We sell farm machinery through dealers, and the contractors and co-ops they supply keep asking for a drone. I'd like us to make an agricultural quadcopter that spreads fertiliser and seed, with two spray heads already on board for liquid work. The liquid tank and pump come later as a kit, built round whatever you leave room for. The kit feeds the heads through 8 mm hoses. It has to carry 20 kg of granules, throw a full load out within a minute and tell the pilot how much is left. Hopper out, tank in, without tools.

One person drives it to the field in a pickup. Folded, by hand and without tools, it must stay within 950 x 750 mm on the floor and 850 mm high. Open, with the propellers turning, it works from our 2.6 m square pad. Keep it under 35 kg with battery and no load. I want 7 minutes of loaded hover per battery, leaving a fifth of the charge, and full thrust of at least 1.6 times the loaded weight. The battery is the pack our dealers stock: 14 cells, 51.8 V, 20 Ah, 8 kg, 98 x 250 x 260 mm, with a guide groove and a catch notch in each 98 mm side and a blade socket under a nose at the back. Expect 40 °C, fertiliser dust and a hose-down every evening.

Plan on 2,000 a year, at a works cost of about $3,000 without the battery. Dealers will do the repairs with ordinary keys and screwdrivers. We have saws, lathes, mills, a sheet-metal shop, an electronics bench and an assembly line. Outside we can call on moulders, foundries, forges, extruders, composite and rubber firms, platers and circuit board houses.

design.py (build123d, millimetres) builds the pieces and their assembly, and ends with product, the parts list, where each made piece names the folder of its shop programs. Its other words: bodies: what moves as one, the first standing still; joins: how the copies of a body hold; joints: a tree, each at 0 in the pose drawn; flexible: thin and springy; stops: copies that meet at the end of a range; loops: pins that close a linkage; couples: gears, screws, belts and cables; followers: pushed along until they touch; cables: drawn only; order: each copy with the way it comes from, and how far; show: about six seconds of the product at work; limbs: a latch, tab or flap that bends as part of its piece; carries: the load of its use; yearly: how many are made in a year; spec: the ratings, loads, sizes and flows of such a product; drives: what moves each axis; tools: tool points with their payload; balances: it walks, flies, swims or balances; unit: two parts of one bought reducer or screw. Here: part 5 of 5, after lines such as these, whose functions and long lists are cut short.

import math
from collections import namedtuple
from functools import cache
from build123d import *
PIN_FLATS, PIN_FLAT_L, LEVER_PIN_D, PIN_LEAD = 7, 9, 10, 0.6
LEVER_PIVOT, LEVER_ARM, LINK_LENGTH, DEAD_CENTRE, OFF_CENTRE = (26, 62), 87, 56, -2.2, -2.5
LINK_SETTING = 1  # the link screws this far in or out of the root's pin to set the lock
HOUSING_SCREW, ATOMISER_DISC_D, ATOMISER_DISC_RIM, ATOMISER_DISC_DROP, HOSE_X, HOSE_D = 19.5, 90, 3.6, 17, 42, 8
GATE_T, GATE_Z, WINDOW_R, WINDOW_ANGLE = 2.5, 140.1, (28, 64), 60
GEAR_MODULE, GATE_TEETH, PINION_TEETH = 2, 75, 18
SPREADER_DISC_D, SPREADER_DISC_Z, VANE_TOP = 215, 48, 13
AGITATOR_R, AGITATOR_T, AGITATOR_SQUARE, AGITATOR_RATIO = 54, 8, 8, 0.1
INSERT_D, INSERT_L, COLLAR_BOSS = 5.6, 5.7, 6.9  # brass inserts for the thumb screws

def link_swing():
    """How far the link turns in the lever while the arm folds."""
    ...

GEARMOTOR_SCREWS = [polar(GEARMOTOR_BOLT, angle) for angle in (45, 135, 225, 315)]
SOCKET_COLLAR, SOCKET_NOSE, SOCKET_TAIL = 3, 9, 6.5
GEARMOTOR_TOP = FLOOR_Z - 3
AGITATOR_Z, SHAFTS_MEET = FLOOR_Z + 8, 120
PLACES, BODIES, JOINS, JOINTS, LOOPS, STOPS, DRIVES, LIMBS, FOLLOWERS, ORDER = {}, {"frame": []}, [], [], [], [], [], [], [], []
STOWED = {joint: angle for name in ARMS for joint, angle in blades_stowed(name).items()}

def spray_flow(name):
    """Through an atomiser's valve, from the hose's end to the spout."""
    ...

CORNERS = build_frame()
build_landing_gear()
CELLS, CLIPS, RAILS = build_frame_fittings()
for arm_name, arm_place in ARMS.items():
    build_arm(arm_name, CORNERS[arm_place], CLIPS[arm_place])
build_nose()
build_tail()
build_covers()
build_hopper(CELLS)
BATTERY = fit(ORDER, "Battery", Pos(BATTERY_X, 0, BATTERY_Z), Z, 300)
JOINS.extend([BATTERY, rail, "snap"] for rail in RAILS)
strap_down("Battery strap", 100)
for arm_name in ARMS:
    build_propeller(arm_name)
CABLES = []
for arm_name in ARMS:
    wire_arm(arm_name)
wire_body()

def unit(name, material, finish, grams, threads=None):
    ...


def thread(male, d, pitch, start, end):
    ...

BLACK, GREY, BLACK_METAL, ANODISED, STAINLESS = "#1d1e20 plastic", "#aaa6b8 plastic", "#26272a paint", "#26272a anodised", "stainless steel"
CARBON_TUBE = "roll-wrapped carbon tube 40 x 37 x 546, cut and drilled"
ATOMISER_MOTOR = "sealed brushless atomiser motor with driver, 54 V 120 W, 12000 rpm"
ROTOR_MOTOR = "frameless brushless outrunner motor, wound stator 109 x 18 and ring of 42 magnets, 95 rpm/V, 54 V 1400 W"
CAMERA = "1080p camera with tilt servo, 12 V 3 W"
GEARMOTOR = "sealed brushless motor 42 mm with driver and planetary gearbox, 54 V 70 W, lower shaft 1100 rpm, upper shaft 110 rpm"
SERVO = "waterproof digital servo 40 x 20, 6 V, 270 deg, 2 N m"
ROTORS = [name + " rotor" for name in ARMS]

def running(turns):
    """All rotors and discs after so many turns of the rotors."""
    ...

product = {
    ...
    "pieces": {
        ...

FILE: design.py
        "Busbar cover": {"folder": "busbar_cover", "material": "TPU", "finish": BLACK},
        "Hopper": {"folder": "hopper", "material": "HDPE", "finish": "#eceef0 plastic"},
        "Hopper lid": {"folder": "hopper_lid", "material": "ASA", "finish": BLACK},
        "Lid gasket": {"folder": "lid_gasket", "material": "foam", "finish": "black rubber"},
        "Spreader housing": {"folder": "spreader_housing", "material": "PA6-GF30", "finish": BLACK},
        "Spreader base": {"folder": "spreader_base", "material": "PA6-GF30", "finish": BLACK},
        "Gate": {"folder": "gate", "material": "stainless steel 304", "finish": STAINLESS},
        "Gate pinion": {"folder": "gate_pinion", "material": "PA6-GF30", "finish": BLACK},
        "Spreader guard": {"folder": "spreader_guard", "material": "aluminium 3003-H14", "finish": "aluminium"},
        "Spreader disc": {"folder": "spreader_disc", "material": "PA6-GF30", "finish": "#4a3526 plastic"},
        "Agitator": {"folder": "agitator", "material": "stainless steel 304", "finish": STAINLESS},
        "Front right tube": unit(CARBON_TUBE, "carbon fibre composite", "#2a2b2e plastic", 152),
        "Front left tube": unit(CARBON_TUBE, "carbon fibre composite", "#2a2b2e plastic", 152),
        "Rear left tube": unit(CARBON_TUBE, "carbon fibre composite", "#2a2b2e plastic", 152),
        "Rear right tube": unit(CARBON_TUBE, "carbon fibre composite", "#2a2b2e plastic", 152),
        "Conduit": unit("rigid polyamide conduit 20 x 17.4, cut to 350", "PA6", BLACK, 30),
        "Hinge bush": unit("flanged polymer plain bearing 8 x 10 x 10, flange 15 x 1", "acetal (POM)", BLACK, 0.6),
        "Power connector": unit("6 mm bullet connector in keyed, sealed housings, mated pair, 100 A", "PA6 and gold-plated copper", BLACK, 7),
        "Phase connector": unit("6 mm bullet connector in keyed, sealed housings, mated pair, 100 A", "PA6 and gold-plated copper", BLACK, 7),
        "Signal connector": unit("sealed keyed in-line connector, 4 pins, 5 A, mated pair", "PA6", BLACK, 4),
        "Collar insert": unit("heat-set threaded insert M4 x 5.7", "brass", "brass", 0.7, [thread(False, 4, 0.7, (0, 0, INSERT_L), (0, 0, 0))]),
        "Thumb screw M4x16": unit("knurled thumb screw M4 x 16 with a locking patch, blackened stainless", "stainless steel", "blackened steel", 5, [thread(True, 4, 0.7, (0, 0, 0), (0, 0, -16))]),
        "Washer M6": {"bought": "ISO7089 M6", "finish": STAINLESS},
        "Bearing spacer": unit("spacer sleeve 12.1 x 15 x 21.5", "aluminium", "aluminium", 3.6),
        "Blade washer": unit("acetal friction washer 15.2 x 32 x 1", "acetal (POM)", "#8a8a8a plastic", 0.9),
        "Pivot sleeve": unit("stainless spacer sleeve 8.4 x 15 x 16", "stainless steel", STAINLESS, 15.3),
        "Wave washer": unit("wave spring washer 15 x 22 x 0.25, for 15 mm shaft, 35 N", "stainless spring steel", STAINLESS, 0.4) | {"flexible": True},
        "Heat pad": unit("insulating thermal gap pad 28 x 44 x 1, 6 W/mK", "silicone", "#7f8fa6 rubber", 4),
        "Cable clip": unit("nylon P-clip 5 mm, 10 wide, M4, black", "PA6", BLACK, 0.6),
        "Cable tie": unit("cable tie 3.6 x 140, nylon, 180 N", "PA6", BLACK, 0.7) | {"flexible": True},
        "Hopper strap": unit("polyester webbing strap 25 x 1.5, 782 between its eyelets, with side-release buckle", "polyester", BLACK, 36) | {"flexible": True},
        "Battery strap": unit("polyester webbing strap 25 x 1.5 with eyelets and stainless cam buckle", "polyester", BLACK, 42) | {"flexible": True},
        "Supply fuse": unit("sealed in-line fuse holder, self-adhesive, with blade fuse 80 V 15 A", "PA6", BLACK, 14),
        "Payload socket": unit("sealed M12 T panel connector, 4 pins, 63 V 12 A", "nickel-plated brass", "nickel", 12, [thread(True, 12, 1, (0, 0, -1), (0, 0, -SOCKET_TAIL)), thread(True, 12, 1, (0, 0, SOCKET_COLLAR), (0, 0, SOCKET_COLLAR + SOCKET_NOSE))]),
        "Socket nut": unit("panel nut M12 x 1, 15 across flats", "nickel-plated brass", "nickel", 2, [thread(False, 12, 1, (0, 0, 0), (0, 0, 3))]),
        "Payload plug": unit("moulded M12 T cable connector, 4 pins, 63 V 12 A", "PA6", BLACK, 16, [thread(False, 12, 1, (0, 0, 0), (0, 0, SOCKET_NOSE + 0.5))]),
        "Friction washer": unit("rubber washer 5.3 x 20 x 1.8", "rubber", "black rubber", 0.7),
        "Shim": unit("shim ring 12 x 17 x 1", "stainless steel", STAINLESS, 0.9),
        "Lock link": unit("male-female hexagon standoff M4 x 55 + 8, 7 across flats, stainless", "stainless steel", STAINLESS, 18, [thread(True, 4, 0.7, (0, 0, LINK_SETTING), (0, 0, -PIN_FLATS)), thread(False, 4, 0.7, (0, 0, LINK_LENGTH), (0, 0, LINK_LENGTH - 12))]),
        "Wing screw M5x40": unit("wing screw M5 x 40, DIN 316, blackened stainless", "stainless steel", "blackened steel", 14, [thread(True, 5, 0.8, (0, 0, 0), (0, 0, -40))]),
        "Stator": unit(ROTOR_MOTOR, "electrical steel and copper", "copper", 540),
        "Magnet ring": unit(ROTOR_MOTOR, "steel and NdFeB", "nickel", 170),
        "Bearing outer ring": {"bought": "BEARING 6001"},
        "Bearing inner ring": {"bought": "BEARING 6001"},
        "Shaft clip": {"bought": "DIN6799 9"},
        "Atomiser motor": unit(ATOMISER_MOTOR, "aluminium", BLACK_METAL, 230),
        "Atomiser shaft": unit(ATOMISER_MOTOR, "stainless steel", STAINLESS, 14, [thread(True, 4, 0.7, (0, 0, 0.2 - ATOMISER_DISC_DROP), (0, 0, -5.8 - ATOMISER_DISC_DROP))]),
        "Atomiser valve": unit("diaphragm anti-drip valve with spout, for 8 mm hose", "PP", BLACK, 35),
        "Radar": unit("sealed millimetre-wave radar 24 V 2 W, CAN", "PC", BLACK, 150),
        "Camera mount": unit(CAMERA, "PA6", BLACK, 35),
        "Camera head": unit(CAMERA, "PC", "#9a9da3 plastic", 45),
        "Right lamp": unit("LED work lamp 54 V 40 W, right", "aluminium", BLACK_METAL, 110),
        "Left lamp": unit("LED work lamp 54 V 40 W, left", "aluminium", BLACK_METAL, 110),
        "Radio antenna": unit("whip antenna 2.4 GHz with M6 stud", "TPE-covered brass", BLACK, 20, [thread(True, 6, 1, (0, 0, 0), (0, 0, 11))]),
        "RTK antenna": unit("helical RTK antenna 24 x 36", "ABS", BLACK, 18),
        "Compass": unit("satellite receiver and compass puck 64 x 14, 5 V 0.5 W, CAN", "ABS", BLACK, 40),
        "Power module": unit("plug-in power management module 54 V to 24, 12 and 5 V, 150 W", "aluminium", BLACK_METAL, 80),
        "Flight controller": unit("plug-in flight controller with IMU and compass, 5 V 3 W, CAN", "aluminium", BLACK_METAL, 70),
        "Radio module": unit("plug-in radio receiver and video link 12 V 5 W", "aluminium", BLACK_METAL, 70),
        "RTK module": unit("plug-in RTK receiver 5 V 2 W", "aluminium", BLACK_METAL, 40),
        "Signal plug": unit("sealed latching plug, 6 pins at 2 mm pitch, 3 A, key 1 (5 V)", "PA6", "#d8a21c plastic", 3),
        "Camera plug": unit("sealed latching plug, 4 pins, 5 A, key 2 (12 V)", "PA6", "#d8a21c plastic", 3),
        "Radar plug": unit("sealed latching plug, 4 pins, 5 A, key 3 (24 V)", "PA6", "#d8a21c plastic", 3),
        "Lamp plug": unit("sealed latching plug, 4 pins, 5 A, key 4 (54 V)", "PA6", "#d8a21c plastic", 3),
        "Spreader plug": unit("sealed latching plug, 6 pins, 5 A each, key 5 (54 V)", "PA6", "#d8a21c plastic", 3),
        "Antenna plug": unit("MMCX plug in a sealed latching boot, key 6", "PA6", "#d8a21c plastic", 3),
        "Port cap": unit("sealing cap for a spare port", "PA6", "#1f9d62 plastic", 2),
        "Supply plug": unit("XT30 plug in a sealed latching boot, 15 A", "PA6", "#d8a21c plastic", 4),
        "Arm plug": unit("sealed keyed latching plug, 8 pins, 5 A", "PA6", "#2f8fd0 plastic", 7),
        "Grommet": unit("rubber grommet with a skin, for a 20 mm hole", "rubber", "black rubber", 2),
        "Small grommet": unit("slit rubber grommet with a skin, for a 10 mm hole", "rubber", "black rubber", 0.7),
        "Battery plug": unit("battery blade connector 300 A with data pins", "PA6 and copper", BLACK, 60),
        "Battery": unit("managed lithium battery 14S 51.8 V 20 Ah, with switch, fuse, protection circuit and thermistor", "lithium cells in an aluminium case", "#8f9296 paint", 8000),
        "Ring lug": unit("ring terminal M4 for 6 mm2, bent 20 deg", "copper", "tin", 2.5),
        "Load cell": unit("load cell 20 kg, 5 V", "aluminium", BLACK_METAL, 35),
        "Gearmotor": unit(GEARMOTOR, "steel", BLACK_METAL, 380, [*(thread(False, 4, 0.7, (x, y, GEARMOTOR_TOP), (x, y, GEARMOTOR_TOP - 10)) for x, y in GEARMOTOR_SCREWS)]),
        "Gearmotor shaft": unit(GEARMOTOR, "stainless steel", STAINLESS, 65, [thread(True, 8, 1.25, (0, 0, SPREADER_DISC_Z + 0.2), (0, 0, SPREADER_DISC_Z - 11))]),
        "Agitator shaft": unit(GEARMOTOR, "stainless steel", STAINLESS, 35, [thread(True, 6, 1, (0, 0, AGITATOR_Z + 7.8), (0, 0, AGITATOR_Z + 16.8))]),
        "Servo case": unit(SERVO, "PA6", BLACK, 58.8),
        "Servo output": unit(SERVO, "brass", "brass", 1.2, [thread(False, 3, 0.5, (0, 0, 15.4), (0, 0, 9.9))]),
        "Button screw M3x6": {"bought": "ISO7380 M3x6", "finish": STAINLESS},
        "Button screw M4x10": {"bought": "ISO7380 M4x10", "finish": STAINLESS},
        "Button screw M4x12": {"bought": "ISO7380 M4x12", "finish": STAINLESS},
        "Button screw M4x16": {"bought": "ISO7380 M4x16", "finish": STAINLESS},
        "Button screw M4x35": {"bought": "ISO7380 M4x35", "finish": STAINLESS},
        "Button screw M4x6": {"bought": "ISO7380 M4x6", "finish": STAINLESS},
        "Button screw M4x8": {"bought": "ISO7380 M4x8", "finish": STAINLESS},
        "Button screw M6x12": {"bought": "ISO7380 M6x12", "finish": STAINLESS},
        "Button screw M8x30": {"bought": "ISO7380 M8x30", "finish": STAINLESS},
        "Lock nut M3": {"bought": "ISO10511 M3", "finish": STAINLESS},
        "Lock nut M4": {"bought": "ISO10511 M4", "finish": STAINLESS},
        "Lock nut M5": {"bought": "ISO7040 M5", "finish": STAINLESS},
        "Lock nut M6": {"bought": "ISO7040 M6", "finish": STAINLESS},
        "Lock nut M8": {"bought": "ISO7040 M8", "finish": STAINLESS},
        "Screw M3x12": {"bought": "ISO4762 M3x12", "finish": STAINLESS},
        "Screw M3x16": {"bought": "ISO4762 M3x16", "finish": STAINLESS},
        "Screw M4x16": {"bought": "ISO4762 M4x16", "finish": STAINLESS},
        "Screw M4x12": {"bought": "ISO4762 M4x12", "finish": STAINLESS},
        "Screw M4x20": {"bought": "ISO4762 M4x20", "finish": STAINLESS},
        "Screw M4x50": {"bought": "ISO4762 M4x50", "finish": STAINLESS},
        "Screw M4x75": {"bought": "ISO4762 M4x75", "finish": STAINLESS},
        "Screw M4x80": {"bought": "ISO4762 M4x80", "finish": STAINLESS},
        "Tapping screw 2.9x13": {"bought": "TAPPING 2.9x13", "finish": STAINLESS},
        "Tapping screw 2.9x9.5": {"bought": "TAPPING 2.9x9.5", "finish": STAINLESS},
        "Tapping screw 3.5x13": {"bought": "TAPPING 3.5x13", "finish": STAINLESS},
        "Tapping screw 4.2x13": {"bought": "TAPPING 4.2x13", "finish": STAINLESS},
        "Tapping screw 4.2x38": {"bought": "TAPPING 4.2x38", "finish": STAINLESS},
        "Tapping screw 4.2x9.5": {"bought": "TAPPING 4.2x9.5", "finish": STAINLESS},
    },
    "bodies": BODIES,
    "joins": JOINS,
    "joints": JOINTS,
    "loops": LOOPS,
    "stops": STOPS,
    # The agitator's reduction lies inside the gearmotor
    "couples": [{"follows": "gate servo", "drive": "gate", "ratio": -GATE_TEETH / PINION_TEETH, "between": ["Gate pinion-1", "Gate-1"]},
                {"follows": "agitator", "drive": "spreader", "ratio": AGITATOR_RATIO, "between": ["Agitator shaft-1", "Gearmotor shaft-1"], "unit": True}],
    "limbs": LIMBS,
    "followers": FOLLOWERS,
    # A rotor lifts 126 N at 2350 rpm and 5 N m, a quarter of 51.5 kg, and 237 N at 3200 rpm. The spreader throws 27 kg a minute at its rated torque
    "drives": DRIVES,
    "tools": [{"on": "Hopper-1", "at": [30, 0, 450], "payload_kg": 20}],
    "balances": True,
    "carries": [{"on": ["Hopper-1"], "newtons": 200}],
    # Rails
    #   54 V, 10 A (13 with every load at its peak): blade plug -> 15 A fuse -> two supply leads of 2.5 mm2 -> XT30 -> connector board
    #   24 V 1 A, 12 V 2 A, 5 V 3 A and the lamps' switched 54 V 1.5 A: power module on the connector board
    # Drives
    #   4 rotor motors, 27 A rated and 71 A peak (41 and 81 A rms a phase): a controller board each; 2 power leads of 6 mm2 from the busbars, 3 phase leads of 4 mm2,
    #     and a signal lead from its arm port (CAN 1 and pulse), each with a connector at the controller. The board finds the rotor from three phase currents and
    #     three phase voltages, and cuts back by its thermistor; its bridge loses 19 W at the rated and 61 W at the peak current
    #   2 atomiser motors, 54 V 2.2 A: their own drivers; a lead from each rear arm port, fused 5 A
    #   spreader motor, 54 V, 1.7 A rated and 5.7 A peak: its own driver; payload lead of 0.75 mm2 and M12 plug, fused 7 A (CAN 1); the gate servo hangs on that driver's 6 V outlet
    #   camera and its tilt servo, 12 V: camera lead, fused 1 A
    # Sensors and lamps
    #   3 radars, 24 V: a lead each, fused 1 A (CAN 2); compass and battery data, 5 V: a lead each (CAN 2)
    #   4 load cells, 5 V: weighing leads to the flight controller; 2 RTK and 2 radio antennas: coaxial leads to their modules
    #   2 lamps, 54 V 40 W: lamp leads, fused 3 A
    # It has no brakes, encoders, fans or stop button: disarming stops the motors, and the battery's button cuts the supply
    "cables": CABLES,
    "order": ORDER,
    "show": [
        {"move": running(1) | {"gate": WINDOW_ANGLE, "camera": 60}, "seconds": 1.2, "steady": True},
        {"move": running(4) | {"gate": 0, "camera": 10, "rear left stalk": 12, "rear right stalk": 12}, "seconds": 2, "steady": True},
        {"move": running(5) | {"gate": WINDOW_ANGLE, "camera": 0, "rear left stalk": 0, "rear right stalk": 0}, "seconds": 1},
        {"move": {joint: angle for joint, angle in STOWED.items() if joint not in ROTORS}, "seconds": 0.8},
        {"move": {"rear left link": link_swing(), "rear right link": link_swing()}, "seconds": 1},
        {"move": {"front left link": link_swing(), "front right link": link_swing()}, "seconds": 1},
    ],
    "spec": {"grams": 31500, "volts": 54, "watts": 5600, "flows": [spray_flow("rear left"), spray_flow("rear right")]},
}
